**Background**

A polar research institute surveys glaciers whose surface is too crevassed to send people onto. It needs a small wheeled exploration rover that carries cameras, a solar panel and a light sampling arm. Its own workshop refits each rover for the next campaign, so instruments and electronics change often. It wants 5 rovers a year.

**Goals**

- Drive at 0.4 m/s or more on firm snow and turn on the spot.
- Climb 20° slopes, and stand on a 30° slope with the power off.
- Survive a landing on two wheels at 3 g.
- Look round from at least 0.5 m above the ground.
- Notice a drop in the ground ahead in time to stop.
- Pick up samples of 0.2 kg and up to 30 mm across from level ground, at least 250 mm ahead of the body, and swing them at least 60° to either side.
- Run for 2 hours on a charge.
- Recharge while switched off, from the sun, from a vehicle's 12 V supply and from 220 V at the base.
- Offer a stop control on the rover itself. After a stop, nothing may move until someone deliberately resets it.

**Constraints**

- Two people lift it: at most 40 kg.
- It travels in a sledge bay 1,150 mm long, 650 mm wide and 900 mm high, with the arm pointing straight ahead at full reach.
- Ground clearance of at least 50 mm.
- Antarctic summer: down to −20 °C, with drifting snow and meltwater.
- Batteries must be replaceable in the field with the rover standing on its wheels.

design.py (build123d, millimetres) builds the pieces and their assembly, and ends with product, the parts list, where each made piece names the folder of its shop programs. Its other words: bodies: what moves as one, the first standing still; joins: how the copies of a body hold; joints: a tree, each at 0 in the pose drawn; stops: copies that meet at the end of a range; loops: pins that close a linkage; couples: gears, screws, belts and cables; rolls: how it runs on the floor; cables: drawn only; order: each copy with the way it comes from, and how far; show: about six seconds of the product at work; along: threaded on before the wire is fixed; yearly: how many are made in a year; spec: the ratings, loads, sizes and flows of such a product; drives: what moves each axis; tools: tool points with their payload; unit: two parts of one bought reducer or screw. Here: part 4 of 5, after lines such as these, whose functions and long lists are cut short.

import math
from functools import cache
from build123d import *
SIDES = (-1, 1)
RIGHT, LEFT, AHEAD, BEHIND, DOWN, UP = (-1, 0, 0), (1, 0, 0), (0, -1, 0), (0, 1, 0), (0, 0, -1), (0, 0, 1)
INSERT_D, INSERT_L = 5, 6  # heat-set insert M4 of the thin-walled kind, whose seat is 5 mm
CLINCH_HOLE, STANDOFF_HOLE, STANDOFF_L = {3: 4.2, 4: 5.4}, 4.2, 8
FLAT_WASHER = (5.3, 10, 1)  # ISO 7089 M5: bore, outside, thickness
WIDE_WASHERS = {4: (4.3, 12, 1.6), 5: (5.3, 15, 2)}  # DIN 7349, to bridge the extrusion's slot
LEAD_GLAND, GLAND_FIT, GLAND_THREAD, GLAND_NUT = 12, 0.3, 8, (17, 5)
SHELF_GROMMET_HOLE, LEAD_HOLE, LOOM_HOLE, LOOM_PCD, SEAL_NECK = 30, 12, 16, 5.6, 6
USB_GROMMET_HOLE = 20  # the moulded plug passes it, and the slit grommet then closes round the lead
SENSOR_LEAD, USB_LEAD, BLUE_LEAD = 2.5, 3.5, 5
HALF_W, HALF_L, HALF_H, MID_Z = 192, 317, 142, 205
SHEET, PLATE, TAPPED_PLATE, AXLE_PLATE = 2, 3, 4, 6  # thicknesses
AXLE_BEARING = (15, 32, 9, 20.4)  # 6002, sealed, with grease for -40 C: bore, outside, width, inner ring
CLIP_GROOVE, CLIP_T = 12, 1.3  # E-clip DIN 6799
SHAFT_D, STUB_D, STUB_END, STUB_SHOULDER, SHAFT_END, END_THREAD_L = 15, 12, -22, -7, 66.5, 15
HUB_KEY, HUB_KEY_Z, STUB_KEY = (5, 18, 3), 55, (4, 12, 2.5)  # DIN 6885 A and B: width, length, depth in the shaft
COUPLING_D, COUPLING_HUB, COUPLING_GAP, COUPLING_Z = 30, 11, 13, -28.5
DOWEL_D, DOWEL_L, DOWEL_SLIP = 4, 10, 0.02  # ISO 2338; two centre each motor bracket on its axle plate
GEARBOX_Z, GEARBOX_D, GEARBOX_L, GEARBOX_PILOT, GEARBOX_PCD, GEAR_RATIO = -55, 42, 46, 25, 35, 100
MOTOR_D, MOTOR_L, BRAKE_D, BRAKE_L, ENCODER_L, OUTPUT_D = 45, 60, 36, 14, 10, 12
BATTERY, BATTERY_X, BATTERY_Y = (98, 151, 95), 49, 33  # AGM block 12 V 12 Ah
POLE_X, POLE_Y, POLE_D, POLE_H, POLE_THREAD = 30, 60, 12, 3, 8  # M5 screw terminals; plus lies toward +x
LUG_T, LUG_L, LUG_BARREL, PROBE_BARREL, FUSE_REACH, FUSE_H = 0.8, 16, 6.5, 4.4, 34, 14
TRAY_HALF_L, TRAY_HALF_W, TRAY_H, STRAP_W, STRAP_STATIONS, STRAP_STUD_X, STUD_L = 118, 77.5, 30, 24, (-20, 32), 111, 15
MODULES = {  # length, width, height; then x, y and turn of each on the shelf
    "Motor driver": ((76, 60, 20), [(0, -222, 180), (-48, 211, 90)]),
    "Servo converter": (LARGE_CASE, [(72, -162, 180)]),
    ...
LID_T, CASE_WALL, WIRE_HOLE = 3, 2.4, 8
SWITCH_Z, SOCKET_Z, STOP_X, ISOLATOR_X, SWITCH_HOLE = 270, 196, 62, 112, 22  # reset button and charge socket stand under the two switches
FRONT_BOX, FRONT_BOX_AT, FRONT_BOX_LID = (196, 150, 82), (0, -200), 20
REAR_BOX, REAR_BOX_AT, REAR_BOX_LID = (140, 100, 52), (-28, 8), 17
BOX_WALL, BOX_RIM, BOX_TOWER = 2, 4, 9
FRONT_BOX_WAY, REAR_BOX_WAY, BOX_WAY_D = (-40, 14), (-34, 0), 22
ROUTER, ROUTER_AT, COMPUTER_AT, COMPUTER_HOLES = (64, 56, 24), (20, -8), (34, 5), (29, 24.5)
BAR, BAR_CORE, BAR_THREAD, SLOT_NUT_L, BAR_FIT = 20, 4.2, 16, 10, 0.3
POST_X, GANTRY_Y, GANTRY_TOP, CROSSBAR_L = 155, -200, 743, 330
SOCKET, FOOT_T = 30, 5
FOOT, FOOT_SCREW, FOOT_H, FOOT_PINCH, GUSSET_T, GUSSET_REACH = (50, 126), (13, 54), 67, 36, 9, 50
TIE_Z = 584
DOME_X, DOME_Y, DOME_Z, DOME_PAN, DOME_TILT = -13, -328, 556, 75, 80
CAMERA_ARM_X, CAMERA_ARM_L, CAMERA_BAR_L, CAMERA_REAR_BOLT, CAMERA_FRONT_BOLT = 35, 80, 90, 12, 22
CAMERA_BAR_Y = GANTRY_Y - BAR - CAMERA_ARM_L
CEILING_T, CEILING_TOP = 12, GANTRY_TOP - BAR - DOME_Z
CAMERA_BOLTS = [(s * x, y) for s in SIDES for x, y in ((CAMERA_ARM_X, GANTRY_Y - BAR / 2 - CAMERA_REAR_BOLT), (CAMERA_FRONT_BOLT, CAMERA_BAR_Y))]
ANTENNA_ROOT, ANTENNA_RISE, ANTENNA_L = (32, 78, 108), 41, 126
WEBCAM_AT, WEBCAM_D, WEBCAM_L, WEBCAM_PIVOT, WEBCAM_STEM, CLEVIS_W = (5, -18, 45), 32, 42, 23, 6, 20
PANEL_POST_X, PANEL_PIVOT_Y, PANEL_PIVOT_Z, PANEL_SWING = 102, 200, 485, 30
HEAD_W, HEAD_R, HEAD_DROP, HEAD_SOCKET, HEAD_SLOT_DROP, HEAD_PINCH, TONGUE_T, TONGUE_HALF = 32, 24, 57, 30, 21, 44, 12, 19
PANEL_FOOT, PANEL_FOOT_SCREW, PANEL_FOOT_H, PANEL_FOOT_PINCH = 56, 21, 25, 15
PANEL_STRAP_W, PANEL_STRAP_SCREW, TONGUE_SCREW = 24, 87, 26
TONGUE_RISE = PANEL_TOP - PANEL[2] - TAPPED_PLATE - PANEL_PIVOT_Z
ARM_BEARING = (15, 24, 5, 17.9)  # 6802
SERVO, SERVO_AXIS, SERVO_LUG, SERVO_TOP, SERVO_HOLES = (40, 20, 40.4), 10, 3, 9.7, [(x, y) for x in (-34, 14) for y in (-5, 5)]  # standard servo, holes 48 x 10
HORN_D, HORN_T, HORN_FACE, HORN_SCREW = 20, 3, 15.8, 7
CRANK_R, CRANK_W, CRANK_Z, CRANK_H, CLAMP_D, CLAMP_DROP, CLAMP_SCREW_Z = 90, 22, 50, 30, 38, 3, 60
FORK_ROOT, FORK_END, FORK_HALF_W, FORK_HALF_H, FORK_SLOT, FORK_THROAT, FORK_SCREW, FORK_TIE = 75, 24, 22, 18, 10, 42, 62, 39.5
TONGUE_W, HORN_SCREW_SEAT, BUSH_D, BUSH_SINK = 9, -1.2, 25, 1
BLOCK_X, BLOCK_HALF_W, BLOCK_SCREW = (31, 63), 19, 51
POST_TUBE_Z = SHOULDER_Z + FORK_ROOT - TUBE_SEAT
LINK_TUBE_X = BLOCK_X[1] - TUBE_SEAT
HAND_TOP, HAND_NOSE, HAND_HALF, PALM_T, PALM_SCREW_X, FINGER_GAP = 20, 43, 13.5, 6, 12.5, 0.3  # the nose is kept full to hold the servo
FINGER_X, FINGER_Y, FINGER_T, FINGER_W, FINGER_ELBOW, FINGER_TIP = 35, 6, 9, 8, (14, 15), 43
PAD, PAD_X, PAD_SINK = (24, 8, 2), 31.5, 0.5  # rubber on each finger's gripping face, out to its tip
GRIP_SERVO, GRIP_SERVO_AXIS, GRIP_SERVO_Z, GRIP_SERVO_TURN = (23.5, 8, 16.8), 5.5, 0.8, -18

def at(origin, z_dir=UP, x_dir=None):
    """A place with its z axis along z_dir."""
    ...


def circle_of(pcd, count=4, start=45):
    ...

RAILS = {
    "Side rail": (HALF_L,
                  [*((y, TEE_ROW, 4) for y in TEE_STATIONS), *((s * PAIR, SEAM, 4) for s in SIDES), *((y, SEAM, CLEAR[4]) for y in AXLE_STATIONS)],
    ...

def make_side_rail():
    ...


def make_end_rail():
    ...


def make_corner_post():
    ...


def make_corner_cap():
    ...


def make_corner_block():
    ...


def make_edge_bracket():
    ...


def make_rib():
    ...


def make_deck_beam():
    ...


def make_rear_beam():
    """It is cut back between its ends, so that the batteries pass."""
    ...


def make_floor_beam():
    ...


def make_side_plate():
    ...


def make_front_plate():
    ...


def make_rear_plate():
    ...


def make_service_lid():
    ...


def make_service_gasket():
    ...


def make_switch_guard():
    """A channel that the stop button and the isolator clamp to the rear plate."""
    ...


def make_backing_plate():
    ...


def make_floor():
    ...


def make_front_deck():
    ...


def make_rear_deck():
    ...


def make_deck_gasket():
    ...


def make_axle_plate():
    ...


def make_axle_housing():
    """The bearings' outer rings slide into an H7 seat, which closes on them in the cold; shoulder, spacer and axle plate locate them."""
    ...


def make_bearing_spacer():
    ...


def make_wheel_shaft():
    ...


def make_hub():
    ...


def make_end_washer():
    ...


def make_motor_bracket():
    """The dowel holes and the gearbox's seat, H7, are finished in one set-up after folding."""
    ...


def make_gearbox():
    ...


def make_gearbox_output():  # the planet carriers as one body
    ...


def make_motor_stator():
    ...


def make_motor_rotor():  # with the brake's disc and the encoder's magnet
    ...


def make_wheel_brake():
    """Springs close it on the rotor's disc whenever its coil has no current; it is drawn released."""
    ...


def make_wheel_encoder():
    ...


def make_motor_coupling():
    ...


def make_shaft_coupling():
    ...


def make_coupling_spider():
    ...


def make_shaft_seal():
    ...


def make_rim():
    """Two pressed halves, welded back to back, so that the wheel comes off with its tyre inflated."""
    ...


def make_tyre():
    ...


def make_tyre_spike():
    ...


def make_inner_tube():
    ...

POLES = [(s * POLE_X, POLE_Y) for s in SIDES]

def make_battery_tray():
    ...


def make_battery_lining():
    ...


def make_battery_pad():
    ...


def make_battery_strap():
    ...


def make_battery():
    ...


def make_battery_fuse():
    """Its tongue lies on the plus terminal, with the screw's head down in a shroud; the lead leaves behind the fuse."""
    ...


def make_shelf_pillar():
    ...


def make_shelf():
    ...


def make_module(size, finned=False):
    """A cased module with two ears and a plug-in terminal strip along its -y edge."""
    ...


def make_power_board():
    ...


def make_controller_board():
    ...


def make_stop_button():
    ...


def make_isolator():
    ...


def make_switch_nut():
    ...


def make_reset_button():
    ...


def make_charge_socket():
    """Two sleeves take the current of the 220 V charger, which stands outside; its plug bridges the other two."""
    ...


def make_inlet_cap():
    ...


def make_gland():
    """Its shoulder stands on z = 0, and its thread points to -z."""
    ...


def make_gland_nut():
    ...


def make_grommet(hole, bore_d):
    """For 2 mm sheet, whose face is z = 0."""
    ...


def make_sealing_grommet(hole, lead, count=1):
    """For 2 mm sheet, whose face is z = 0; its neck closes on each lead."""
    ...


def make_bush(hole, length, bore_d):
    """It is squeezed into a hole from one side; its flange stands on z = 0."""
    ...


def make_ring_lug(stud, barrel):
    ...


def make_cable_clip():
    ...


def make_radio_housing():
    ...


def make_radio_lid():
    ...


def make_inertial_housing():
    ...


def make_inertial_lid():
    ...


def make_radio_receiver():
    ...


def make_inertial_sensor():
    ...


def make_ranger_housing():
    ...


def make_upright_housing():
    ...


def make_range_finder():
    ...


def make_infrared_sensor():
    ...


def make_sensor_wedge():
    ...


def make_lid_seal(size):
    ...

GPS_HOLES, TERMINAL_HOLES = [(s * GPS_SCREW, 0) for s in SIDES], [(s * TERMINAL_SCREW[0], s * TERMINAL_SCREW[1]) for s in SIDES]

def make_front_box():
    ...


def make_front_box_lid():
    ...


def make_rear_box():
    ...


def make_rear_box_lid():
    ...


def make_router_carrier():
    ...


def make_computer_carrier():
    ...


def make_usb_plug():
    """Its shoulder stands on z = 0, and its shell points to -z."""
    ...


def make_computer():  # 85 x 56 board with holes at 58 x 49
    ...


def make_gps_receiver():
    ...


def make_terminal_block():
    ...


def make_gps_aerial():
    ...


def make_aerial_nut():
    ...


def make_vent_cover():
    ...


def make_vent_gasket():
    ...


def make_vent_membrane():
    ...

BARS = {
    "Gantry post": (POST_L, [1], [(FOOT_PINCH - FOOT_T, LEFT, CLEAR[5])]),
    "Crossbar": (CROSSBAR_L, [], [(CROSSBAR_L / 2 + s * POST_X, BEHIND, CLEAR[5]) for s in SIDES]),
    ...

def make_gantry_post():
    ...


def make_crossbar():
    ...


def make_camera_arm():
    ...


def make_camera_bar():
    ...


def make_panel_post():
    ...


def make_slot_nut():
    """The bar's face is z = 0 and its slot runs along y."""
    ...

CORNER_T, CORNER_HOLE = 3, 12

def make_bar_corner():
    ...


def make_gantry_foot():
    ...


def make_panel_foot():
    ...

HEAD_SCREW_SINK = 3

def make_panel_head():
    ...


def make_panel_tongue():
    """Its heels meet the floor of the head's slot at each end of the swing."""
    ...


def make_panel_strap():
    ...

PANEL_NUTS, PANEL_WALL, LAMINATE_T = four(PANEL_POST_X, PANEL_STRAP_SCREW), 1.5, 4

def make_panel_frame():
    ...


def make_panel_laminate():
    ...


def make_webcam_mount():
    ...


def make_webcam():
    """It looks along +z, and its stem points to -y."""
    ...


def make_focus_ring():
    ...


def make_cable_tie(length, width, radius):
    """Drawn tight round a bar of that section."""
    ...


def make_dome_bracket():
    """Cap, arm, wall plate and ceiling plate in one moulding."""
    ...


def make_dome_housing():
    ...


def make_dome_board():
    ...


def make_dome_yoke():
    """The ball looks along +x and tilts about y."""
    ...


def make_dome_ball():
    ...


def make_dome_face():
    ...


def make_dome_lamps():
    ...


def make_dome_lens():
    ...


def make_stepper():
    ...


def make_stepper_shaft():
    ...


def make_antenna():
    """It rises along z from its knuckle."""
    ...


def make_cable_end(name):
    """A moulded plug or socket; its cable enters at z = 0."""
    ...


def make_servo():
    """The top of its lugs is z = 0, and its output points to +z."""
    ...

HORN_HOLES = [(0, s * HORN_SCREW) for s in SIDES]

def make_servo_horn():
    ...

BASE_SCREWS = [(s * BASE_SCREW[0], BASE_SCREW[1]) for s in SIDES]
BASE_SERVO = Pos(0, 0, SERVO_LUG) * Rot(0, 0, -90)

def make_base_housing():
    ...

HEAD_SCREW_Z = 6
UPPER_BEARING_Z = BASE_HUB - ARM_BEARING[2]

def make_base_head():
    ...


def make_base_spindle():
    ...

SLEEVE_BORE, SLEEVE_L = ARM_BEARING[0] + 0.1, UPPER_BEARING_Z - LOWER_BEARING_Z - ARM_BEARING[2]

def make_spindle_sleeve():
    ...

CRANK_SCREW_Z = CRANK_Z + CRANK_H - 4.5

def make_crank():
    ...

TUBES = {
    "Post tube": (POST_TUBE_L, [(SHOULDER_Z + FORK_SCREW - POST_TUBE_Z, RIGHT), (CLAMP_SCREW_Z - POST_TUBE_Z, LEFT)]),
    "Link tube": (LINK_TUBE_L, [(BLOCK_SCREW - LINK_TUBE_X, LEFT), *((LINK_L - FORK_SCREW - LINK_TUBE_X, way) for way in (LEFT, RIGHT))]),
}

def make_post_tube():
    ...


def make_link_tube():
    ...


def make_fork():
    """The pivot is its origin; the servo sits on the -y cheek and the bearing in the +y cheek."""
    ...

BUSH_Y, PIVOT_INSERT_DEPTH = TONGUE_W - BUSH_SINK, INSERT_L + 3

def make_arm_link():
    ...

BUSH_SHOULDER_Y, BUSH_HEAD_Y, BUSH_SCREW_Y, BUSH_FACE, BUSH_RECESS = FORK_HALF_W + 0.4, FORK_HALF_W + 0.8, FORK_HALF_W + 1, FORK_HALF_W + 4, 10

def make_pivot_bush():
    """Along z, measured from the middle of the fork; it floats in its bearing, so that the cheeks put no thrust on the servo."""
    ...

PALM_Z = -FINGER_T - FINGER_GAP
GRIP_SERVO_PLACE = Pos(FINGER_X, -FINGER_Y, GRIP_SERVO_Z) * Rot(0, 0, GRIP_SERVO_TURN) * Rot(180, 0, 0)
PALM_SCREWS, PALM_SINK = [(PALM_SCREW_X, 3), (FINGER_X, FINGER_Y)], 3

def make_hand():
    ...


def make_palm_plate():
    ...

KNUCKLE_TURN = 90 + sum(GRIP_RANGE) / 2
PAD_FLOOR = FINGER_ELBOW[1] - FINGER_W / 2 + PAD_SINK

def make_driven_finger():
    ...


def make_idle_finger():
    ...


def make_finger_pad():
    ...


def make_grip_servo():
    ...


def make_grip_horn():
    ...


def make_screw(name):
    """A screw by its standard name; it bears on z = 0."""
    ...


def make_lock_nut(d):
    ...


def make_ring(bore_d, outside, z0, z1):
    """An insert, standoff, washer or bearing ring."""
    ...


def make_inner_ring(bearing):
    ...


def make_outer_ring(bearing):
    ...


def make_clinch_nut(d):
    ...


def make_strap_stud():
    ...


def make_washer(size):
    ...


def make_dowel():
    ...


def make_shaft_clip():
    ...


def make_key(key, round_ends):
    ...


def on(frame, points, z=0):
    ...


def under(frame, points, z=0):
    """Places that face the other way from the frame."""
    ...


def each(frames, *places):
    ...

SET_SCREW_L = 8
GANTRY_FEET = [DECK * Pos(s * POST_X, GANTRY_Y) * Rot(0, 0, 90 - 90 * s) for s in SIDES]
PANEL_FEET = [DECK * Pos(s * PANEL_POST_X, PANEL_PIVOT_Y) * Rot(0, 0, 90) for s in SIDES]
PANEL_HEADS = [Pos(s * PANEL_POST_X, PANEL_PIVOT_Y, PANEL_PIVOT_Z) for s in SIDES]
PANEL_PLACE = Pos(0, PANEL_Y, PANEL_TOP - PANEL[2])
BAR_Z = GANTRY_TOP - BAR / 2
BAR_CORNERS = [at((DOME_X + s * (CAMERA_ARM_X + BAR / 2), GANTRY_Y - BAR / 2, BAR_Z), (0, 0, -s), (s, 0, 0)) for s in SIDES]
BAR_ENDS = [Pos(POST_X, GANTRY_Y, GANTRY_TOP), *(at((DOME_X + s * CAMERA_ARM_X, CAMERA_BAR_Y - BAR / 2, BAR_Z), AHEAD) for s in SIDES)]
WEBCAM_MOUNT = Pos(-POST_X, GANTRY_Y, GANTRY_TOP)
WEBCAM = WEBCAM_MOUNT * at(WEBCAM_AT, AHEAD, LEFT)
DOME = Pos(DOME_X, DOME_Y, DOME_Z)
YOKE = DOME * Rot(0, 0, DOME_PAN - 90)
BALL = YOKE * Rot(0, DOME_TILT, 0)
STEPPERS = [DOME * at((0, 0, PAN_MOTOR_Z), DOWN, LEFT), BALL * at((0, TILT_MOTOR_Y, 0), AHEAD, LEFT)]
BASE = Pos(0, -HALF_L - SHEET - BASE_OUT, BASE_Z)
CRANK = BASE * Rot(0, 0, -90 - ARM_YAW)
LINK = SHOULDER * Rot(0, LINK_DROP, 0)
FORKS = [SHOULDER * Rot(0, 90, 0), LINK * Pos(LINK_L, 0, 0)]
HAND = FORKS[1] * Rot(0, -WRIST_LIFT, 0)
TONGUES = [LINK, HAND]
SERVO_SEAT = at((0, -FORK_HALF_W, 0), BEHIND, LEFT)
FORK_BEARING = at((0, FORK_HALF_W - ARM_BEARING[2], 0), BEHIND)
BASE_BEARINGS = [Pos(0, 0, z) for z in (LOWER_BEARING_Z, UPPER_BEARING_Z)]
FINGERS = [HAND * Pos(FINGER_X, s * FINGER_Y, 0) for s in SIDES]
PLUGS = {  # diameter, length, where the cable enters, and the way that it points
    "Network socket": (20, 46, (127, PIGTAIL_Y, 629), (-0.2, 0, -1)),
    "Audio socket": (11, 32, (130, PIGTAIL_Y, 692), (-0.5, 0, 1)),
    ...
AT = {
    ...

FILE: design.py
    "Post screw": each(GANTRY_FEET, at((SOCKET / 2, 0, FOOT_PINCH), LEFT)) + each(PANEL_FEET, at((SOCKET / 2, 0, PANEL_FOOT_PINCH), LEFT)),
    "Crossbar": [at((-CROSSBAR_L / 2, GANTRY_Y, BAR_Z), LEFT, BEHIND)],
    "Bar washer": BAR_ENDS,
    "Crossbar screw": each(BAR_ENDS[:1], Pos(0, 0, WIDE_WASHERS[5][2])),
    "Camera arm": [at((DOME_X + s * CAMERA_ARM_X, GANTRY_Y - BAR / 2, BAR_Z), AHEAD, LEFT) for s in SIDES],
    "Camera bar": [at((DOME_X - CAMERA_BAR_L / 2, CAMERA_BAR_Y, BAR_Z), LEFT, BEHIND)],
    "Camera bar screw": each(BAR_ENDS[1:], Pos(0, 0, WIDE_WASHERS[5][2])),
    "Bar corner": BAR_CORNERS,
    "Crossbar nut": each(BAR_CORNERS, at((CORNER_HOLE, 0, 0), BEHIND, UP)),
    "Camera arm nut": each(BAR_CORNERS, at((0, CORNER_HOLE, 0), LEFT, UP)),
    "Bar corner screw": each(BAR_CORNERS, at((CORNER_HOLE, CORNER_T, 0), BEHIND), at((CORNER_T, CORNER_HOLE, 0), LEFT)),
    "Camera washer": on(Pos(DOME_X, 0, GANTRY_TOP), CAMERA_BOLTS),
    "Camera bolt": on(Pos(DOME_X, 0, GANTRY_TOP), CAMERA_BOLTS, WIDE_WASHERS[4][2]),
    "Camera nut": under(Pos(DOME_X, 0, GANTRY_TOP - BAR - CEILING_T), CAMERA_BOLTS),
    "Webcam mount": [WEBCAM_MOUNT],
    "Webcam mount screw": [WEBCAM_MOUNT * Pos(0, 0, FOOT_T)],
    "Webcam": [WEBCAM],
    "Focus ring": [WEBCAM],
    "Webcam screw": [WEBCAM * at((-CLEVIS_W / 2, -WEBCAM_PIVOT, 0), RIGHT)],
    "Webcam nut": [WEBCAM * at((CLEVIS_W / 2, -WEBCAM_PIVOT, 0), LEFT)],
    "Post tie": [Pos(-POST_X, GANTRY_Y, TIE_Z) * Rot(0, 0, -90)],
    "Dome bracket": [DOME],
    "Dome housing": [DOME],
    "Dome board": [DOME],
    "Dome yoke": [YOKE],
    "Dome ball": [BALL],
    "Dome face": [BALL],
    "Dome lamps": [BALL],
    "Dome lens": [BALL],
    "Dome stepper": STEPPERS,
    "Dome stepper shaft": STEPPERS,
    "Antenna": [DOME * at((s * ANTENNA_ROOT[0], *ANTENNA_ROOT[1:]), (s, 0, math.tan(math.radians(ANTENNA_RISE)))) for s in SIDES],
    **{name: [at(point, way, BEHIND if way == LEFT else None)] for name, (_, _, point, way) in PLUGS.items()},
    "Panel head": PANEL_HEADS,
    "Head nut": each(PANEL_HEADS, at((0, -BAR / 2, -HEAD_PINCH), AHEAD, LEFT)),
    "Head screw": each(PANEL_HEADS, at((0, HEAD_SCREW_SINK - HEAD_R, -HEAD_PINCH), AHEAD)),
    "Head top screw": each(PANEL_HEADS, Pos(0, 0, -HEAD_SLOT_DROP)),
    "Panel washer": each(PANEL_HEADS, *[at((s * HEAD_W / 2, 0, 0), (s, 0, 0)) for s in SIDES]),
    "Panel bolt": [head * at((s * (HEAD_W / 2 + FLAT_WASHER[2]), 0, 0), (s, 0, 0)) for s, head in zip(SIDES, PANEL_HEADS)],
    "Panel nut": [head * at((-s * (HEAD_W / 2 + FLAT_WASHER[2]), 0, 0), (-s, 0, 0)) for s, head in zip(SIDES, PANEL_HEADS)],
    "Panel tongue": PANEL_HEADS,
    "Tongue screw": [p for head in PANEL_HEADS for p in under(head, [(0, s * TONGUE_SCREW) for s in SIDES], TONGUE_RISE - FOOT_T)],
    "Panel strap": on(PANEL_PLACE, [(s * PANEL_POST_X, 0) for s in SIDES], -TAPPED_PLATE),
    "Panel strap screw": under(PANEL_PLACE, PANEL_NUTS, -TAPPED_PLATE),
    "Panel frame": [PANEL_PLACE],
    "Panel laminate": [PANEL_PLACE],

    "Base housing": [BASE],
    "Base head": [BASE],
    "Base screw": on(BASE, BASE_SCREWS, HEAD_SCREW_Z),
    "Servo": [BASE * BASE_SERVO, *each(FORKS, SERVO_SEAT)],
    "Servo horn": [CRANK * Pos(0, 0, SERVO_LUG), *each(TONGUES, SERVO_SEAT)],
    "Servo screw": on(BASE * BASE_SERVO, SERVO_HOLES) + [p for fork in FORKS for p in under(fork * SERVO_SEAT, SERVO_HOLES, -SERVO_LUG)],
    "Dog screw": on(CRANK, HORN_HOLES, SERVO_LUG + HORN_FACE),
    "Arm bearing outer ring": each([BASE], *BASE_BEARINGS) + each(FORKS, FORK_BEARING),
    "Arm bearing inner ring": each([BASE], *BASE_BEARINGS) + each(FORKS, FORK_BEARING),
    "Base spindle": [CRANK],
    "Spindle sleeve": [CRANK * Pos(0, 0, UPPER_BEARING_Z - SLEEVE_L)],
    "Crank": [CRANK],
    "Crank screw": [CRANK * Pos(0, 0, CRANK_SCREW_Z)],
    "Post tube": [CRANK * Pos(CRANK_R, 0, POST_TUBE_Z)],
    "Link tube": [LINK * at((LINK_TUBE_X, 0, 0), LEFT, DOWN)],

    "Tube screw": [CRANK * at((CRANK_R + CLAMP_D / 2 - 1, 0, CLAMP_SCREW_Z), LEFT), FORKS[0] * at((-FORK_SCREW, 0, -FORK_HALF_H), DOWN), LINK * at((BLOCK_SCREW, 0, -FORK_HALF_H), DOWN),
                   *(FORKS[1] * at((-FORK_SCREW, 0, s * FORK_HALF_H), (0, 0, s)) for s in SIDES)],
    "Fork": FORKS,
    "Fork tie": each(FORKS, at((-FORK_TIE, -(FORK_HALF_W + FORK_SLOT) / 2, 0), LEFT, BEHIND)),
    "Arm link": [LINK],
    "Horn screw": each(TONGUES, *[at((0, HORN_SCREW_SEAT, z), BEHIND) for _, z in HORN_HOLES]),
    "Pivot insert": each(TONGUES, at((0, BUSH_Y, 0), BEHIND)),
    "Pivot bush": each(TONGUES, at((0, 0, 0), BEHIND)),
    "Pivot screw": each(TONGUES, at((0, BUSH_SCREW_Y, 0), BEHIND)),
    "Hand": [HAND],
    "Grip servo": [HAND * GRIP_SERVO_PLACE],
    "Grip horn": [FINGERS[0] * Rot(0, 0, KNUCKLE_TURN + 45) * at((0, 0, GRIP_SERVO_Z), DOWN, LEFT)],
    "Driven finger": FINGERS[:1],
    "Idle finger": FINGERS[1:],
    "Finger pad": [place * at((PAD_X, s * PAD_FLOOR, PAD[1] / 2 - FINGER_T), (0, -s, 0), LEFT) for s, place in zip(SIDES, FINGERS)],
    "Palm plate": [HAND],
    "Palm screw": under(HAND, PALM_SCREWS[:1], PALM_Z - PALM_T + PALM_SINK),
    "Finger screw": under(HAND, PALM_SCREWS[1:], PALM_Z - PALM_T + PALM_SINK),
}

# Machine screws that have no lock nut carry a nylon locking patch, which their standard names leave out
BRIGHT, BLACK = "stainless steel", "blackened steel"
SCREWS = {
    "Cap screw": ("ISO7045 M4x12", BRIGHT), "Edge bracket screw": ("ISO7045 M4x8", BRIGHT), "Floor screw": ("ISO7045 M4x8", BRIGHT),
    "Side screw": ("ISO7045 M4x6", BRIGHT), "Axle plate screw": ("ISO7045 M4x14", BRIGHT), "Black side screw": ("ISO4762 M4x8", BLACK),
    "End screw": ("ISO7045 M4x6", BRIGHT), "Black end screw": ("ISO4762 M4x8", BLACK), "Deck screw": ("ISO7045 M4x8", BRIGHT),
    "Beam screw": ("ISO4762 M4x8", BLACK), "Vent screw": ("ISO7045 M3x8", BRIGHT), "Flange screw": ("ISO4762 M5x14", BRIGHT),
    "Coupling screw": (f"ISO4026 M4x{SET_SCREW_L}", BLACK), "Motor bracket screw": ("ISO4762 M5x8", BRIGHT), "Gearbox screw": ("ISO4762 M4x8", BRIGHT),
    "Hub screw": ("ISO10642 M6x16", BRIGHT), "Rim bolt": ("ISO4017 M8x16", BLACK), "Service screw": ("ISO7045 M4x8", BRIGHT),
    "Pillar screw": ("ISO7045 M5x16", BRIGHT), "Shelf screw": ("ISO7045 M5x12", BRIGHT), "Board screw": ("ISO7045 M3x6", BRIGHT),
    "Module screw": ("ISO7045 M3x6", BRIGHT), "Terminal screw": ("ISO7045 M5x8", BRIGHT), "Clip screw": ("ISO7045 M3x6", BRIGHT),
    "Radio lid screw": ("TAPPING 2.9x9.5", BLACK), "Inertial lid screw": ("TAPPING 2.2x9.5", BRIGHT), "Sensor screw": ("TAPPING 2.2x9.5", BRIGHT),
    "Wedge screw": ("ISO4762 M4x10", BLACK), "Ear screw": ("ISO4762 M4x12", BLACK), "Box screw": ("ISO7045 M4x10", BRIGHT),
    "Box lid screw": ("TAPPING 2.9x13", BRIGHT), "Box wall screw": ("ISO7045 M3x6", BRIGHT), "Router screw": ("TAPPING 2.9x9.5", BRIGHT),
    "Computer screw": ("TAPPING 2.2x6.5", BRIGHT), "Foot screw": ("ISO4762 M4x12", BLACK), "Post screw": ("ISO4762 M5x20", BLACK),
    "Crossbar screw": ("ISO7380 M5x35", BRIGHT), "Camera bar screw": ("ISO4762 M5x35", BLACK), "Bar corner screw": ("ISO7380 M5x8", BLACK),
    "Camera bolt": ("ISO7380 M4x40", BLACK), "Webcam mount screw": ("ISO4762 M5x35", BLACK), "Webcam screw": ("ISO4762 M3x25", BLACK),
    "Head screw": ("ISO7045 M5x16", BRIGHT), "Panel bolt": ("ISO4762 M5x45", BLACK), "Tongue screw": ("ISO4762 M4x10", BLACK),
    "Panel strap screw": ("ISO7045 M4x10", BLACK), "Base screw": ("TAPPING 2.9x16", BLACK), "Servo screw": ("TAPPING 2.9x13", BLACK),
    "Dog screw": ("ISO4762 M3x5", BRIGHT), "Crank screw": ("ISO4762 M4x16", BRIGHT), "Tube screw": ("ISO7045 M4x12", BRIGHT),
    "Horn screw": ("ISO4762 M3x8", BRIGHT), "Pivot screw": ("ISO4762 M4x20", BLACK), "Palm screw": ("TAPPING 2.2x9.5", BRIGHT),
    "Finger screw": ("TAPPING 2.2x19", BRIGHT), "Head top screw": ("ISO7380 M5x16", BRIGHT),
}


def screws(piece):
    return [place * make_screw(SCREWS[piece][0]) for place in AT[piece]]


if __name__ == "__main__":
    insert = make_ring(4, INSERT_D, -INSERT_L, 0)
    washer = make_washer(FLAT_WASHER)
    assembly = Compound(children=[
        AT["Floor"][0] * make_floor(),  # Floor-1
        *[place * make_side_rail() for place in AT["Side rail"]],  # Side rail
        *[place * make_end_rail() for place in AT["End rail"]],  # End rail
        *[place * make_corner_post() for place in AT["Corner post"]],  # Corner post
        *[place * make_corner_block() for place in AT["Corner block"]],  # Corner block
        *[place * insert for place in AT["Block insert"]],  # Block insert
        *[place * make_corner_cap() for place in AT["Navy corner cap"]],  # Navy corner cap
        *[place * make_corner_cap() for place in AT["Blue corner cap"]],  # Blue corner cap
        *screws("Cap screw"),  # Cap screw
        *[place * make_edge_bracket() for place in AT["Navy edge bracket"]],  # Navy edge bracket
        *[place * make_edge_bracket() for place in AT["Blue edge bracket"]],  # Blue edge bracket
        *screws("Edge bracket screw"),  # Edge bracket screw
        *[place * make_rib() for place in AT["Rib"]],  # Rib
        *[place * make_floor_beam() for place in AT["Floor beam"]],  # Floor beam
        AT["Deck beam"][0] * make_deck_beam(),  # Deck beam-1
        AT["Rear beam"][0] * make_rear_beam(),  # Rear beam-1
        *screws("Floor screw"),  # Floor screw
        *[place * make_side_plate() for place in AT["Side plate"]],  # Side plate
        AT["Front plate"][0] * make_front_plate(),  # Front plate-1
        AT["Rear plate"][0] * make_rear_plate(),  # Rear plate-1
        AT["Backing plate"][0] * make_backing_plate(),  # Backing plate-1
        *screws("Side screw"),  # Side screw
        *screws("Axle plate screw"),  # Axle plate screw
        *[place * make_lock_nut(4) for place in AT["Axle plate nut"]],  # Axle plate nut
        *screws("Black side screw"),  # Black side screw
        *screws("End screw"),  # End screw
        *screws("Black end screw"),  # Black end screw
        AT["Deck gasket"][0] * make_deck_gasket(),  # Deck gasket-1
        *[place * washer for place in AT["Deck spacer"]],  # Deck spacer
        AT["Front deck"][0] * make_front_deck(),  # Front deck-1
        AT["Rear deck"][0] * make_rear_deck(),  # Rear deck-1
        *[place * make_clinch_nut(4) for place in AT["Deck nut"]],  # Deck nut
        *screws("Deck screw"),  # Deck screw
        *screws("Beam screw"),  # Beam screw
        AT["Vent cover"][0] * make_vent_cover(),  # Vent cover-1
        AT["Vent gasket"][0] * make_vent_gasket(),  # Vent gasket-1
        AT["Vent membrane"][0] * make_vent_membrane(),  # Vent membrane-1
        *[place * make_clinch_nut(3) for place in AT["Vent nut"]],  # Vent nut
        *screws("Vent screw"),  # Vent screw
        *[place * make_axle_plate() for place in AT["Axle plate"]],  # Axle plate
        *[place * make_dowel() for place in AT["Dowel"]],  # Dowel
        *[place * make_axle_housing() for place in AT["Axle housing"]],  # Axle housing
        *screws("Flange screw"),  # Flange screw
        *[place * make_outer_ring(AXLE_BEARING) for place in AT["Axle bearing outer ring"]],  # Axle bearing outer ring
        *[place * make_inner_ring(AXLE_BEARING) for place in AT["Axle bearing inner ring"]],  # Axle bearing inner ring
        *[place * make_bearing_spacer() for place in AT["Bearing spacer"]],  # Bearing spacer
        *[place * make_shaft_seal() for place in AT["Shaft seal"]],  # Shaft seal
        *[place * make_wheel_shaft() for place in AT["Wheel shaft"]],  # Wheel shaft
        *[place * make_shaft_clip() for place in AT["Shaft clip"]],  # Shaft clip
        *[place * make_key(HUB_KEY, round_ends=True) for place in AT["Hub key"]],  # Hub key
        *[place * make_key(STUB_KEY, round_ends=False) for place in AT["Coupling key"]],  # Coupling key
        *[place * make_shaft_coupling() for place in AT["Shaft coupling"]],  # Shaft coupling
        *[place * make_coupling_spider() for place in AT["Coupling spider"]],  # Coupling spider
        *[place * make_motor_coupling() for place in AT["Motor coupling"]],  # Motor coupling
        *screws("Coupling screw"),  # Coupling screw
        *[place * make_motor_bracket() for place in AT["Motor bracket"]],  # Motor bracket
        *screws("Motor bracket screw"),  # Motor bracket screw
        *[place * make_gearbox() for place in AT["Gearbox"]],  # Gearbox
        *[place * make_gearbox_output() for place in AT["Gearbox output"]],  # Gearbox output
        *screws("Gearbox screw"),  # Gearbox screw
        *[place * make_motor_stator() for place in AT["Motor stator"]],  # Motor stator
        *[place * make_motor_rotor() for place in AT["Motor rotor"]],  # Motor rotor
        *[place * make_wheel_brake() for place in AT["Wheel brake"]],  # Wheel brake
        *[place * make_wheel_encoder() for place in AT["Wheel encoder"]],  # Wheel encoder
        *[place * make_hub() for place in AT["Hub"]],  # Hub
        *[place * make_end_washer() for place in AT["End washer"]],  # End washer
        *screws("Hub screw"),  # Hub screw
        *[place * make_rim() for place in AT["Rim"]],  # Rim
        *[place * make_tyre() for place in AT["Tyre"]],  # Tyre
        *[place * make_inner_tube() for place in AT["Inner tube"]],  # Inner tube
        *[place * make_tyre_spike() for place in AT["Tyre spike"]],  # Tyre spike
        *screws("Rim bolt"),  # Rim bolt
        AT["Battery tray"][0] * make_battery_tray(),  # Battery tray-1
        AT["Battery lining"][0] * make_battery_lining(),  # Battery lining-1
        *[place * make_battery_pad() for place in AT["Battery pad"]],  # Battery pad
        *[place * make_battery() for place in AT["Battery"]],  # Battery
        *[place * make_battery_fuse() for place in AT["Battery fuse"]],  # Battery fuse
        *[place * make_ring_lug(5, LUG_BARREL) for place in AT["Battery lug"]],  # Battery lug
        *[place * make_ring_lug(5, PROBE_BARREL) for place in AT["Battery probe"]],  # Battery probe
        *screws("Terminal screw"),  # Terminal screw
        *[place * make_battery_strap() for place in AT["Battery strap"]],  # Battery strap
        *[place * make_strap_stud() for place in AT["Strap stud"]],  # Strap stud
        *[place * make_lock_nut(5) for place in AT["Strap nut"]],  # Strap nut
        *[place * make_shelf_pillar() for place in AT["Shelf pillar"]],  # Shelf pillar
        *screws("Pillar screw"),  # Pillar screw
        AT["Shelf"][0] * make_shelf(),  # Shelf-1
        *screws("Shelf screw"),  # Shelf screw
        *[place * make_grommet(SHELF_GROMMET_HOLE, SHELF_GROMMET_HOLE - 4) for place in AT["Shelf grommet"]],  # Shelf grommet
        *[place * make_ring(3, STANDOFF_HOLE, 0, STANDOFF_L) for place in AT["Standoff"]],  # Standoff
        AT["Power board"][0] * make_power_board(),  # Power board-1
        *[place * make_controller_board() for place in AT["Controller board"]],  # Controller board
        *screws("Board screw"),  # Board screw
        *[place * make_module(MODULES["Motor driver"][0], finned=True) for place in AT["Motor driver"]],  # Motor driver
        AT["Servo converter"][0] * make_module(MODULES["Servo converter"][0], finned=True),  # Servo converter-1
        AT["Logic converter"][0] * make_module(MODULES["Logic converter"][0], finned=True),  # Logic converter-1
        AT["Camera converter"][0] * make_module(MODULES["Camera converter"][0], finned=True),  # Camera converter-1
        AT["Battery guard"][0] * make_module(MODULES["Battery guard"][0]),  # Battery guard-1
        AT["Solar charger"][0] * make_module(MODULES["Solar charger"][0]),  # Solar charger-1
        AT["Vehicle charger"][0] * make_module(MODULES["Vehicle charger"][0], finned=True),  # Vehicle charger-1
        *[place * make_clinch_nut(3) for place in AT["Module nut"]],  # Module nut
        *screws("Module screw"),  # Module screw
        AT["Switch guard"][0] * make_switch_guard(),  # Switch guard-1
        AT["Stop button"][0] * make_stop_button(),  # Stop button-1
        AT["Isolator"][0] * make_isolator(),  # Isolator-1
        AT["Reset button"][0] * make_reset_button(),  # Reset button-1
        AT["Charge socket"][0] * make_charge_socket(),  # Charge socket-1
        *[place * make_switch_nut() for place in AT["Switch nut"]],  # Switch nut
        AT["Inlet cap"][0] * make_inlet_cap(),  # Inlet cap-1
        *[place * make_clinch_nut(4) for place in AT["Service nut"]],  # Service nut
        AT["Service gasket"][0] * make_service_gasket(),  # Service gasket-1
        *[place * washer for place in AT["Service spacer"]],  # Service spacer
        AT["Service lid"][0] * make_service_lid(),  # Service lid-1
        *screws("Service screw"),  # Service screw
        *[place * make_cable_clip() for place in AT["Cable clip"]],  # Cable clip
        *screws("Clip screw"),  # Clip screw
        *[place * make_bush(WIRE_HOLE, SHEET + TAPPED_PLATE, SENSOR_LEAD) for place in AT["Wire bush"]],  # Wire bush
        *[place * make_bush(BOX_WAY_D, SHEET + BOX_WALL, BOX_WAY_D - 4) for place in AT["Box bush"]],  # Box bush
        AT["Loom grommet"][0] * make_sealing_grommet(LOOM_HOLE, SENSOR_LEAD, 3),  # Loom grommet-1
        *[place * make_sealing_grommet(LEAD_HOLE, BLUE_LEAD) for place in AT["Lead grommet"]],  # Lead grommet
        AT["Lead gland"][0] * make_gland(),  # Lead gland-1
        AT["Lead gland nut"][0] * make_gland_nut(),  # Lead gland nut-1
        AT["USB grommet"][0] * make_sealing_grommet(USB_GROMMET_HOLE, USB_LEAD),  # USB grommet-1
        AT["Radio housing"][0] * make_radio_housing(),  # Radio housing-1
        AT["Radio receiver"][0] * make_radio_receiver(),  # Radio receiver-1
        AT["Radio lid"][0] * make_radio_lid(),  # Radio lid-1
        *screws("Radio lid screw"),  # Radio lid screw
        AT["Inertial housing"][0] * make_inertial_housing(),  # Inertial housing-1
        AT["Inertial sensor"][0] * make_inertial_sensor(),  # Inertial sensor-1
        AT["Inertial lid"][0] * make_inertial_lid(),  # Inertial lid-1
        *screws("Inertial lid screw"),  # Inertial lid screw
        *[place * make_ranger_housing() for place in AT["Ranger housing"]],  # Ranger housing
        *[place * make_range_finder() for place in AT["Range finder"]],  # Range finder
        AT["Upright housing"][0] * make_upright_housing(),  # Upright housing-1
        AT["Infrared sensor"][0] * make_infrared_sensor(),  # Infrared sensor-1
        *screws("Sensor screw"),  # Sensor screw
        AT["Sensor wedge"][0] * make_sensor_wedge(),  # Sensor wedge-1
        *[place * insert for place in AT["Wedge insert"]],  # Wedge insert
        *screws("Wedge screw"),  # Wedge screw
        *screws("Ear screw"),  # Ear screw
        AT["Front box"][0] * make_front_box(),  # Front box-1
        AT["Front box lid"][0] * make_front_box_lid(),  # Front box lid-1
        AT["Rear box"][0] * make_rear_box(),  # Rear box-1
        AT["Rear box lid"][0] * make_rear_box_lid(),  # Rear box lid-1
        AT["Front lid seal"][0] * make_lid_seal(FRONT_BOX),  # Front lid seal-1
        AT["Rear lid seal"][0] * make_lid_seal(REAR_BOX),  # Rear lid seal-1
        AT["Router carrier"][0] * make_router_carrier(),  # Router carrier-1
        AT["Computer carrier"][0] * make_computer_carrier(),  # Computer carrier-1
        *screws("Box screw"),  # Box screw
        *screws("Box lid screw"),  # Box lid screw
        *screws("Box wall screw"),  # Box wall screw
        AT["Router"][0] * make_module(ROUTER),  # Router-1
        *screws("Router screw"),  # Router screw
        AT["GPS receiver"][0] * make_gps_receiver(),  # GPS receiver-1
        AT["Terminal block"][0] * make_terminal_block(),  # Terminal block-1
        AT["GPS aerial"][0] * make_gps_aerial(),  # GPS aerial-1
        AT["Aerial nut"][0] * make_aerial_nut(),  # Aerial nut-1
        AT["Computer"][0] * make_computer(),  # Computer-1
        *screws("Computer screw"),  # Computer screw
        AT["USB plug"][0] * make_usb_plug(),  # USB plug-1
        *[place * make_gantry_foot() for place in AT["Gantry foot"]],  # Gantry foot
        *[place * make_panel_foot() for place in AT["Panel foot"]],  # Panel foot
        *screws("Foot screw"),  # Foot screw
        *[place * make_gantry_post() for place in AT["Gantry post"]],  # Gantry post
        *[place * make_panel_post() for place in AT["Panel post"]],  # Panel post
        *[place * make_slot_nut() for place in AT["Post nut"]],  # Post nut
        *screws("Post screw"),  # Post screw
        AT["Crossbar"][0] * make_crossbar(),  # Crossbar-1
        *[place * make_washer(WIDE_WASHERS[5]) for place in AT["Bar washer"]],  # Bar washer
        *screws("Crossbar screw"),  # Crossbar screw
        *[place * make_camera_arm() for place in AT["Camera arm"]],  # Camera arm
        AT["Camera bar"][0] * make_camera_bar(),  # Camera bar-1
        *screws("Camera bar screw"),  # Camera bar screw
        *[place * make_bar_corner() for place in AT["Bar corner"]],  # Bar corner
        *[place * make_slot_nut() for place in AT["Crossbar nut"]],  # Crossbar nut
        *[place * make_slot_nut() for place in AT["Camera arm nut"]],  # Camera arm nut
        *screws("Bar corner screw"),  # Bar corner screw
        *[place * make_washer(WIDE_WASHERS[4]) for place in AT["Camera washer"]],  # Camera washer
        *screws("Camera bolt"),  # Camera bolt
        *[place * make_lock_nut(4) for place in AT["Camera nut"]],  # Camera nut
        AT["Webcam mount"][0] * make_webcam_mount(),  # Webcam mount-1
        *screws("Webcam mount screw"),  # Webcam mount screw
        AT["Webcam"][0] * make_webcam(),  # Webcam-1
        AT["Focus ring"][0] * make_focus_ring(),  # Focus ring-1
        *screws("Webcam screw"),  # Webcam screw
        AT["Webcam nut"][0] * make_lock_nut(3),  # Webcam nut-1
        AT["Post tie"][0] * make_cable_tie(BAR, BAR, 0),  # Post tie-1
        AT["Dome bracket"][0] * make_dome_bracket(),  # Dome bracket-1
        AT["Dome housing"][0] * make_dome_housing(),  # Dome housing-1
        AT["Dome board"][0] * make_dome_board(),  # Dome board-1
        AT["Dome yoke"][0] * make_dome_yoke(),  # Dome yoke-1
        AT["Dome ball"][0] * make_dome_ball(),  # Dome ball-1
        AT["Dome face"][0] * make_dome_face(),  # Dome face-1
        AT["Dome lamps"][0] * make_dome_lamps(),  # Dome lamps-1
        AT["Dome lens"][0] * make_dome_lens(),  # Dome lens-1
        *[place * make_stepper() for place in AT["Dome stepper"]],  # Dome stepper
        *[place * make_stepper_shaft() for place in AT["Dome stepper shaft"]],  # Dome stepper shaft
        *[place * make_antenna() for place in AT["Antenna"]],  # Antenna
        AT["Network socket"][0] * make_cable_end("Network socket"),  # Network socket-1
        AT["Audio socket"][0] * make_cable_end("Audio socket"),  # Audio socket-1
        AT["Camera socket"][0] * make_cable_end("Camera socket"),  # Camera socket-1
        AT["Camera plug"][0] * make_cable_end("Camera plug"),  # Camera plug-1
        AT["Solar plug"][0] * make_cable_end("Solar plug"),  # Solar plug-1
        AT["Charging plug"][0] * make_cable_end("Charging plug"),  # Charging plug-1
        *[place * make_panel_head() for place in AT["Panel head"]],  # Panel head
        *[place * make_slot_nut() for place in AT["Head nut"]],  # Head nut
        *screws("Head screw"),  # Head screw
        *screws("Head top screw"),  # Head top screw
        *[place * washer for place in AT["Panel washer"]],  # Panel washer
        *screws("Panel bolt"),  # Panel bolt
        *[place * make_lock_nut(5) for place in AT["Panel nut"]],  # Panel nut
        *[place * make_panel_tongue() for place in AT["Panel tongue"]],  # Panel tongue
        *screws("Tongue screw"),  # Tongue screw
        *[place * make_panel_strap() for place in AT["Panel strap"]],  # Panel strap
        *screws("Panel strap screw"),  # Panel strap screw
        AT["Panel frame"][0] * make_panel_frame(),  # Panel frame-1
        AT["Panel laminate"][0] * make_panel_laminate(),  # Panel laminate-1
        AT["Base housing"][0] * make_base_housing(),  # Base housing-1
        AT["Base head"][0] * make_base_head(),  # Base head-1
        *screws("Base screw"),  # Base screw
        *[place * make_servo() for place in AT["Servo"]],  # Servo
        *[place * make_servo_horn() for place in AT["Servo horn"]],  # Servo horn
        *screws("Servo screw"),  # Servo screw
        *screws("Dog screw"),  # Dog screw
        *[place * make_outer_ring(ARM_BEARING) for place in AT["Arm bearing outer ring"]],  # Arm bearing outer ring
        *[place * make_inner_ring(ARM_BEARING) for place in AT["Arm bearing inner ring"]],  # Arm bearing inner ring
        AT["Base spindle"][0] * make_base_spindle(),  # Base spindle-1
        AT["Spindle sleeve"][0] * make_spindle_sleeve(),  # Spindle sleeve-1
        AT["Crank"][0] * make_crank(),  # Crank-1
        *screws("Crank screw"),  # Crank screw
        AT["Post tube"][0] * make_post_tube(),  # Post tube-1
        AT["Link tube"][0] * make_link_tube(),  # Link tube-1
        *screws("Tube screw"),  # Tube screw
        *[place * make_fork() for place in AT["Fork"]],  # Fork
        *[place * make_cable_tie(FORK_HALF_W - FORK_SLOT, 2 * FORK_HALF_H, 0) for place in AT["Fork tie"]],  # Fork tie
        AT["Arm link"][0] * make_arm_link(),  # Arm link-1
        *screws("Horn screw"),  # Horn screw
        *[place * insert for place in AT["Pivot insert"]],  # Pivot insert
        *[place * make_pivot_bush() for place in AT["Pivot bush"]],  # Pivot bush
        *screws("Pivot screw"),  # Pivot screw
        AT["Hand"][0] * make_hand(),  # Hand-1
        AT["Grip servo"][0] * make_grip_servo(),  # Grip servo-1
        AT["Grip horn"][0] * make_grip_horn(),  # Grip horn-1
        AT["Driven finger"][0] * make_driven_finger(),  # Driven finger-1
        AT["Idle finger"][0] * make_idle_finger(),  # Idle finger-1
        *[place * make_finger_pad() for place in AT["Finger pad"]],  # Finger pad
        AT["Palm plate"][0] * make_palm_plate(),  # Palm plate-1
        *screws("Palm screw"),  # Palm screw
        *screws("Finger screw"),  # Finger screw
    ])


# ---------------------------------------------------------------- The product

def copies(*pieces):
    return [f"{piece}-{k + 1}" for piece in pieces for k in range(len(AT[piece]))]


def share(k, *pieces, of=4):
    """The copies that belong to the k-th of several like groups."""
    return [name for piece in pieces for n in [len(AT[piece]) // of] for name in copies(piece)[k * n:(k + 1) * n]]


def place_of(copy):
    piece, _, number = copy.rpartition("-")
    return AT[piece][int(number) - 1]


def point(place, local=(0, 0, 0)):
    return [round(v, 3) for v in (place * Pos(*local)).position]


def way(place, local=UP):
    return [round(v, 5) + 0.0 for v in ((place * Pos(*local)).position - place.position).normalized()]


def put(names, local=UP, travel=40, world=None):
    """Steps for copies that come in along one of their own axes, or along a way in the world; one step for each direction."""
    ways = {}
    for name in copies(names) if isinstance(names, str) else names:
        ways.setdefault(tuple(world or way(place_of(name), local)), []).append(name)
    return [{"put": group, "from": list(direction), "travel": travel} for direction, group in ways.items()]


def unit(names, direction, travel=60):
    """One step for the parts of a bought unit."""
    return [{"put": names, "from": list(direction), "travel": travel}]


def way_in(place, move):
    return [[move * v for v in way(place)], [0, 0, 120], [-math.copysign(50, place.position.X), 0, 0], [0, 0, 200]]


def brought(name, move):
    """A copy that is lowered into the open body, past the side rail, and then moved along its own axis."""
    return {"put": [name], "path": way_in(place_of(name), move)}


def lowered(name, move):
    """A copy that is lowered straight into the open body, and then moved along its own axis."""
    return {"put": [name], "path": [[move * v for v in way(place_of(name))], [0, 0, 2 * HALF_H]]}


def built(name, steps, direction=None, travel=60, path=None):
    """A group that is built aside and then brought in."""
    return [{"group": name, "steps": steps}, {"put": ["@" + name], **({"path": path} if path else {"from": list(direction), "travel": travel})}]


def first(*names):
    return [{"put": list(names)}]


def tied(names):
    return [{"put": [name], "in_place": "tied"} for name in names]


def made(folder, material, finish):
    return {"folder": folder, "material": material, "finish": finish}


def bought(name, finish, material, grams, **more):
    return {"bought": name, "finish": finish, "material": material, "grams": grams, **more}


def threads(d, pitch, points, z0, z1, male=False):
    return [{"male": male, "d": d, "pitch": pitch, "from": [x, y, z0], "to": [x, y, z1]} for x, y in points]


SHEET_ALLOY, BAR_ALLOY, PROFILE_ALLOY = "aluminium 5052-H32", "aluminium 6061-T6", "aluminium 6063-T6"
GREEN, BLUE, NAVY, WHITE, DARK = "#5cc41e plastic", "#1467cf plastic", "#14298c plastic", "#ececee plastic", "black plastic"
GEARMOTOR = f"planetary gearbox motor 42 mm, {GEAR_RATIO}:1, 12 V 40 W, 3500 rpm, 15 N m peak, keyed shaft 12, with encoder and spring-applied brake 0.1 N m, 12 V 3 W"
WHEEL = "trolley wheel 4.10/3.50-4 with inner tube, with 30 steel spikes screwed into its tread to order"
COUPLING = "jaw coupling 30 x 35, both bores 12, keyed, 12.5 N m rated, 25 peak"
DOME_CAMERA = "pan-tilt network camera 1080p with a geared stepper motor on each axis, IP66, 12 V 12 W"
SERVO_UNIT = "standard servo 40 x 20, metal gears, splash-proof, 6 V, 3.1 N m, with disc horn"
GRIP_UNIT = "wing servo 23.5 x 8, metal gears, 6 V, 0.38 N m, with square hub"
SOLAR_PANEL = "framed solar panel 410 x 190, 18 V 10 W"
SLOT_NUT = bought("slot nut M5 for 6 mm slots", "zinc steel", "steel", 2, threads=threads(5, 0.8, [(0, 0)], -0.6, -5))
TIE = bought("cable tie 4 mm", WHITE, "PA6", 1, flexible=True)
SET_THREAD_Z = -(COUPLING_GAP + COUPLING_HUB) / 2

PIECES = {
    **{name: made(name.lower().replace(" ", "_"), material, finish) for material, finish, names in (
        (PROFILE_ALLOY, "aluminium", [*RAILS, *BARS, *TUBES]),
        (SHEET_ALLOY, "aluminium", ["Floor", "Side plate", "Front plate", "Rear plate", "Front deck", "Rear deck", "Backing plate", "Rib", "Floor beam", "Deck beam", "Rear beam",
                                    "Motor bracket", "Service lid", "Switch guard", "Battery tray", "Battery strap", "Shelf", "Panel strap"]),
        (BAR_ALLOY, "aluminium", ["Axle plate", "Axle housing", "Bearing spacer", "Hub", "End washer", "Shelf pillar", "Base spindle", "Spindle sleeve"]),
        ("stainless steel 303", "stainless steel", ["Wheel shaft"]),
        ("rubber NR", GREEN, ["Finger pad"]),
        ("foam", "dark grey foam", ["Deck gasket", "Service gasket", "Vent gasket", "Battery lining", "Battery pad"]),
        ("acetal (POM)", GREEN, ["Pivot bush"]),
        ("FR4", "green plastic", ["Power board", "Controller board"]),
        ("PETG", BLUE, ["Radio housing", "Radio lid"]),
        ("PETG", NAVY, ["Corner block", "Inertial housing", "Inertial lid", "Base housing", "Router carrier", "Computer carrier"]),
        ("PETG", GREEN, ["Vent cover", "Ranger housing", "Upright housing", "Sensor wedge", "Gantry foot", "Panel foot", "Panel head", "Panel tongue", "Webcam mount",
                         "Base head", "Crank", "Fork", "Arm link", "Hand", "Palm plate", "Driven finger", "Idle finger"]),
    ) for name in names},
    "Navy corner cap": made("corner_cap", "PETG", NAVY),
    "Blue corner cap": made("corner_cap", "PETG", BLUE),
    "Navy edge bracket": made("edge_bracket", "PETG", NAVY),
    "Blue edge bracket": made("edge_bracket", "PETG", BLUE),
    **{name: {"bought": standard, "finish": finish} for name, (standard, finish) in SCREWS.items()},
    **{name: {"bought": f"INSERT M4x{INSERT_L}"} for name in ("Block insert", "Wedge insert", "Pivot insert")},
    **{name: SLOT_NUT for name in ("Post nut", "Head nut", "Crossbar nut", "Camera arm nut")},
    **{name: {"bought": "CLINCH M4"} for name in ("Deck nut", "Service nut")},
    **{name: {"bought": "CLINCH M3"} for name in ("Module nut", "Vent nut")},
    **{name: {"bought": "ISO7089 M5"} for name in ("Deck spacer", "Service spacer")},
    "Panel washer": {"bought": "ISO7089 M5", "finish": BLACK},
    "Bar washer": bought("heavy washer DIN 7349 M5", BRIGHT, "stainless steel 304", 2.4),
    "Camera washer": bought("heavy washer DIN 7349 M4", BRIGHT, "stainless steel 304", 1.2),
    "Dowel": {"bought": f"ISO2338 {DOWEL_D}x{DOWEL_L}"},
    "Strap stud": {"bought": f"STUD M5x{STUD_L}"},
    "Strap nut": {"bought": "ISO7040 M5"},
    "Axle plate nut": {"bought": "ISO10511 M4"},
    "Standoff": {"bought": f"STANDOFF M3x{STANDOFF_L}"},
    "Camera nut": {"bought": "ISO10511 M4"},
    "Webcam nut": {"bought": "ISO10511 M3"},
    "Panel nut": {"bought": "ISO7040 M5"},
    "Axle bearing outer ring": {"bought": "BEARING 6002"},
    "Axle bearing inner ring": {"bought": "BEARING 6002"},
    "Arm bearing outer ring": {"bought": "BEARING 6802"},
    "Arm bearing inner ring": {"bought": "BEARING 6802"},
    "Shaft clip": {"bought": f"DIN6799 {CLIP_GROOVE}"},
    "Hub key": bought("parallel key DIN 6885 A 5x5x18", "steel", "steel", 3),
    "Coupling key": bought("parallel key DIN 6885 B 4x4x12", "steel", "steel", 1),
    "Shaft seal": bought("lip seal DIN 3760 20x30x7, low-temperature NBR", "black rubber", "rubber NBR", 5),
    "Shaft coupling": bought(COUPLING, "aluminium", "aluminium", 22, threads=[{"male": False, "d": 4, "pitch": 0.7, "from": [0, -COUPLING_D / 2, SET_THREAD_Z], "to": [0, -STUB_D / 2, SET_THREAD_Z]}]),
    "Motor coupling": bought(COUPLING, "aluminium", "aluminium", 23, threads=[{"male": False, "d": 4, "pitch": 0.7, "from": [0, COUPLING_D / 2, SET_THREAD_Z], "to": [0, OUTPUT_D / 2, SET_THREAD_Z]}]),
    "Coupling spider": bought(COUPLING, "red plastic", "TPU", 5),
    "Gearbox": bought(GEARMOTOR, "steel", "steel", 190, threads=threads(4, 0.7, circle_of(GEARBOX_PCD), 0, -7)),
    "Gearbox output": bought(GEARMOTOR, "steel", "steel", 150),
    "Motor stator": bought(GEARMOTOR, "zinc steel", "steel", 215),
    "Motor rotor": bought(GEARMOTOR, "copper", "steel", 145),
    "Wheel brake": bought(GEARMOTOR, BLACK, "steel", 80),
    "Wheel encoder": bought(GEARMOTOR, DARK, "PA6", 10),
    "Rim": bought(WHEEL, "#c4c6c8 paint", "steel", 420),
    "Tyre": bought(WHEEL, "black rubber", "rubber", 800),
    "Inner tube": bought(WHEEL, "black rubber", "rubber", 130),
    "Tyre spike": bought(WHEEL, "steel", "steel", 0.5),
    "Battery": bought("AGM lead-acid battery 12 V 12 Ah with M5 screw terminals", "#303236 plastic", "ABS", 3500, threads=threads(5, 0.8, POLES, BATTERY[2] + POLE_H, BATTERY[2] + POLE_H - POLE_THREAD)),
    "Battery fuse": bought("shrouded battery terminal fuse holder M5 with a slow 30 A fuse", "red plastic", "PA6", 25),
    "Battery lug": bought("ring terminal M5 for 6 mm2", "zinc steel", "copper", 3),
    "Motor driver": bought("dual brushed motor driver 12 V, 2 x 15 A, with encoder inputs, current limit and braking", "aluminium", "aluminium", 70),
    "Servo converter": bought("step-down converter 12 V to 6 V 8 A", "aluminium", "aluminium", 90),
    "Logic converter": bought("step-down converter 12 V to 5 V 5 A", "aluminium", "aluminium", 45),
    "Camera converter": bought("buck-boost converter 9 to 18 V in, 12 V 2 A out, short-circuit-proof, with enable input", "aluminium", "aluminium", 45),
    "Battery guard": bought("low-voltage disconnect 12 V 10 A, off after 30 s under 11.6 V, on again at 12.8 V", DARK, "ABS", 35),
    "Solar charger": bought("solar charge controller 12 V 3 A, temperature-compensated", DARK, "ABS", 70),
    "Vehicle charger": bought("step-up AGM charger 12 V to 14.4 V 3 A, temperature-compensated", "aluminium", "aluminium", 110),
    "Stop button": bought("latching emergency stop button 22 mm, normally closed, IP65, 24 V 3 A", "red plastic", "PA6", 40, threads=threads(SWITCH_HOLE, 1, [(0, 0)], 0, -14, True)),
    "Isolator": bought("battery isolator switch 22 mm, IP65, 12 V 100 A", "red plastic", "PA6", 70, threads=threads(SWITCH_HOLE, 1, [(0, 0)], 0, -14, True)),
    "Switch nut": bought("back nut M22x1", DARK, "PA6", 2, threads=threads(SWITCH_HOLE, 1, [(0, 0)], 0, 5)),
    "Reset button": bought("flush push button 22 mm, normally open, IP65, 24 V 3 A", "blue plastic", "PA6", 20, threads=threads(SWITCH_HOLE, 1, [(0, 0)], 0, -14, True)),
    "Charge socket": bought("four-pole charging socket 22 mm, IP67, 24 V 10 A", DARK, "PA6", 15, threads=threads(SWITCH_HOLE, 1, [(0, 0)], 0, -14, True)),
    "Inlet cap": bought("sealing cap for a 22 mm charging socket", "black rubber", "rubber EPDM", 3),
    "Lead gland": {"bought": f"GLAND M{LEAD_GLAND}", "finish": DARK},
    "Lead gland nut": bought(f"lock nut M{LEAD_GLAND}x1.5 for a cable gland", DARK, "PA6", 1, threads=threads(LEAD_GLAND, 1.5, [(0, 0)], 0, GLAND_NUT[1])),
    "USB grommet": bought("slit sealing grommet 20 mm for a 3.5 mm cable, IP65", "black rubber", "rubber EPDM", 3),
    "Lead grommet": bought("sealing grommet 12 mm for a 5 mm cable, IP67", "black rubber", "rubber EPDM", 1),
    "Loom grommet": bought("slit sealing grommet 16 mm for three 2.5 mm cables, IP65", "black rubber", "rubber EPDM", 2),
    "Wire bush": bought("slit sealing bush 8 mm, for 2.5 mm cable", "black rubber", "rubber EPDM", 0.3),
    "Box bush": bought("push-in cable bush 22 mm", "black rubber", "rubber EPDM", 1),
    "Battery probe": bought("ring-lug battery temperature probe M5, NTC 10k", "zinc steel", "copper", 2),
    "Shelf grommet": bought("rubber grommet 30 mm", "black rubber", "rubber EPDM", 3),
    "Cable clip": bought("cable saddle with M3 brass insert", WHITE, "PA6", 1, threads=threads(3, 0.5, [(0, 0)], 0, 5)),
    "Post tie": TIE,
    "Fork tie": TIE,
    "Vent membrane": bought("ePTFE vent membrane 54 mm", WHITE, "PTFE", 1),
    "Radio receiver": bought("radio control receiver 2.4 GHz, 5 V, with fail-safe", DARK, "ABS", 15),

    "Inertial sensor": bought("nine-axis inertial sensor module 5 V", "blue plastic", "FR4", 3),
    "Range finder": bought("laser range finder 0.05 to 8 m, 5 V 0.4 W", "#3c3e42 plastic", "ABS", 8),
    "Infrared sensor": bought("infrared distance sensor 80 cm with digital output, 5 V 0.2 W", DARK, "ABS", 5),
    "Front box": bought("junction box 200 x 150 x 100, IP65, drilled to order", WHITE, "ASA", 210),
    "Front box lid": bought("lid of junction box 200 x 150, drilled to order", WHITE, "ASA", 100),
    "Rear box": bought("junction box 140 x 100 x 70, IP65, drilled to order", WHITE, "ASA", 105),
    "Rear box lid": bought("lid of junction box 140 x 100", WHITE, "ASA", 55),
    "Front lid seal": bought("foam seal of junction box 200 x 150", "dark grey foam", "foam", 1),
    "Rear lid seal": bought("foam seal of junction box 140 x 100", "dark grey foam", "foam", 1),
    "Router": bought("wireless router module 12 V 3 W", DARK, "ABS", 60),
    "GPS receiver": bought("GPS receiver module 5 V, with M3 brass inserts", "blue plastic", "ABS", 15, threads=threads(3, 0.5, GPS_HOLES, 0, -6)),
    "Terminal block": bought("terminal block, four ways, 10 A, with M3 brass inserts", DARK, "PA6", 15, threads=threads(3, 0.5, TERMINAL_HOLES, 0, -6)),
    "GPS aerial": bought("stud-mount GPS aerial", DARK, "ABS", 12, threads=threads(8, 1, [(0, 0)], 0, -9, True)),
    "Aerial nut": {"bought": "ISO4035 M8x1"},
    "Computer": bought("single-board computer 85 x 56, 5 V 7 W, with heat sink", "green plastic", "FR4", 50),
    "USB plug": bought("moulded USB-A plug", DARK, "PVC", 4),
    "Bar corner": bought("die-cast corner bracket 20 x 20", "aluminium", "aluminium", 6),
    "Webcam": bought("USB camera 5 V 1 W", DARK, "ABS", 45),
    "Focus ring": bought("USB camera 5 V 1 W", "#c4122a plastic", "ABS", 2),
    **{name: bought(DOME_CAMERA, finish, material, grams) for name, finish, material, grams in (
        ("Dome bracket", WHITE, "ASA", 140), ("Dome housing", WHITE, "ASA", 70), ("Dome yoke", WHITE, "ASA", 60), ("Dome ball", WHITE, "ASA", 45), ("Dome face", DARK, "PC", 5),
        ("Dome lamps", "#d9d6bd plastic", "PC", 10), ("Dome lens", DARK, "PC", 25), ("Dome board", "green plastic", "FR4", 20), ("Dome stepper", "zinc steel", "steel", 33),
        ("Dome stepper shaft", "brass", "brass", 2), ("Antenna", WHITE, "ASA", 10))},
    "Network socket": bought("RJ45 cable socket", WHITE, "PVC", 10),
    "Audio socket": bought("audio cable socket", WHITE, "PVC", 4),
    "Camera socket": bought("DC cable socket 5.5 x 2.1", WHITE, "PVC", 4),
    "Camera plug": bought("DC plug 5.5 x 2.1", DARK, "PVC", 4),
    "Solar plug": bought("two-pole cable connector 3 A", DARK, "PVC", 6),
    "Charging plug": bought("12 V charging plug 5 A", DARK, "PVC", 6),
    "Panel frame": bought(SOLAR_PANEL, "aluminium", "aluminium", 190, threads=threads(4, 0.7, PANEL_NUTS, 0, PANEL_WALL + 5)),
    "Panel laminate": bought(SOLAR_PANEL, "#9aa5b8 plastic", "glass", 680),
    "Servo": bought(SERVO_UNIT, DARK, "PA6", 56),
    "Servo horn": bought(SERVO_UNIT, "aluminium", "aluminium", 4, threads=threads(3, 0.5, HORN_HOLES, HORN_FACE, HORN_FACE - HORN_T)),
    "Grip servo": bought(GRIP_UNIT, DARK, "aluminium", 8),
    "Grip horn": bought(GRIP_UNIT, "steel", "steel", 1),
}
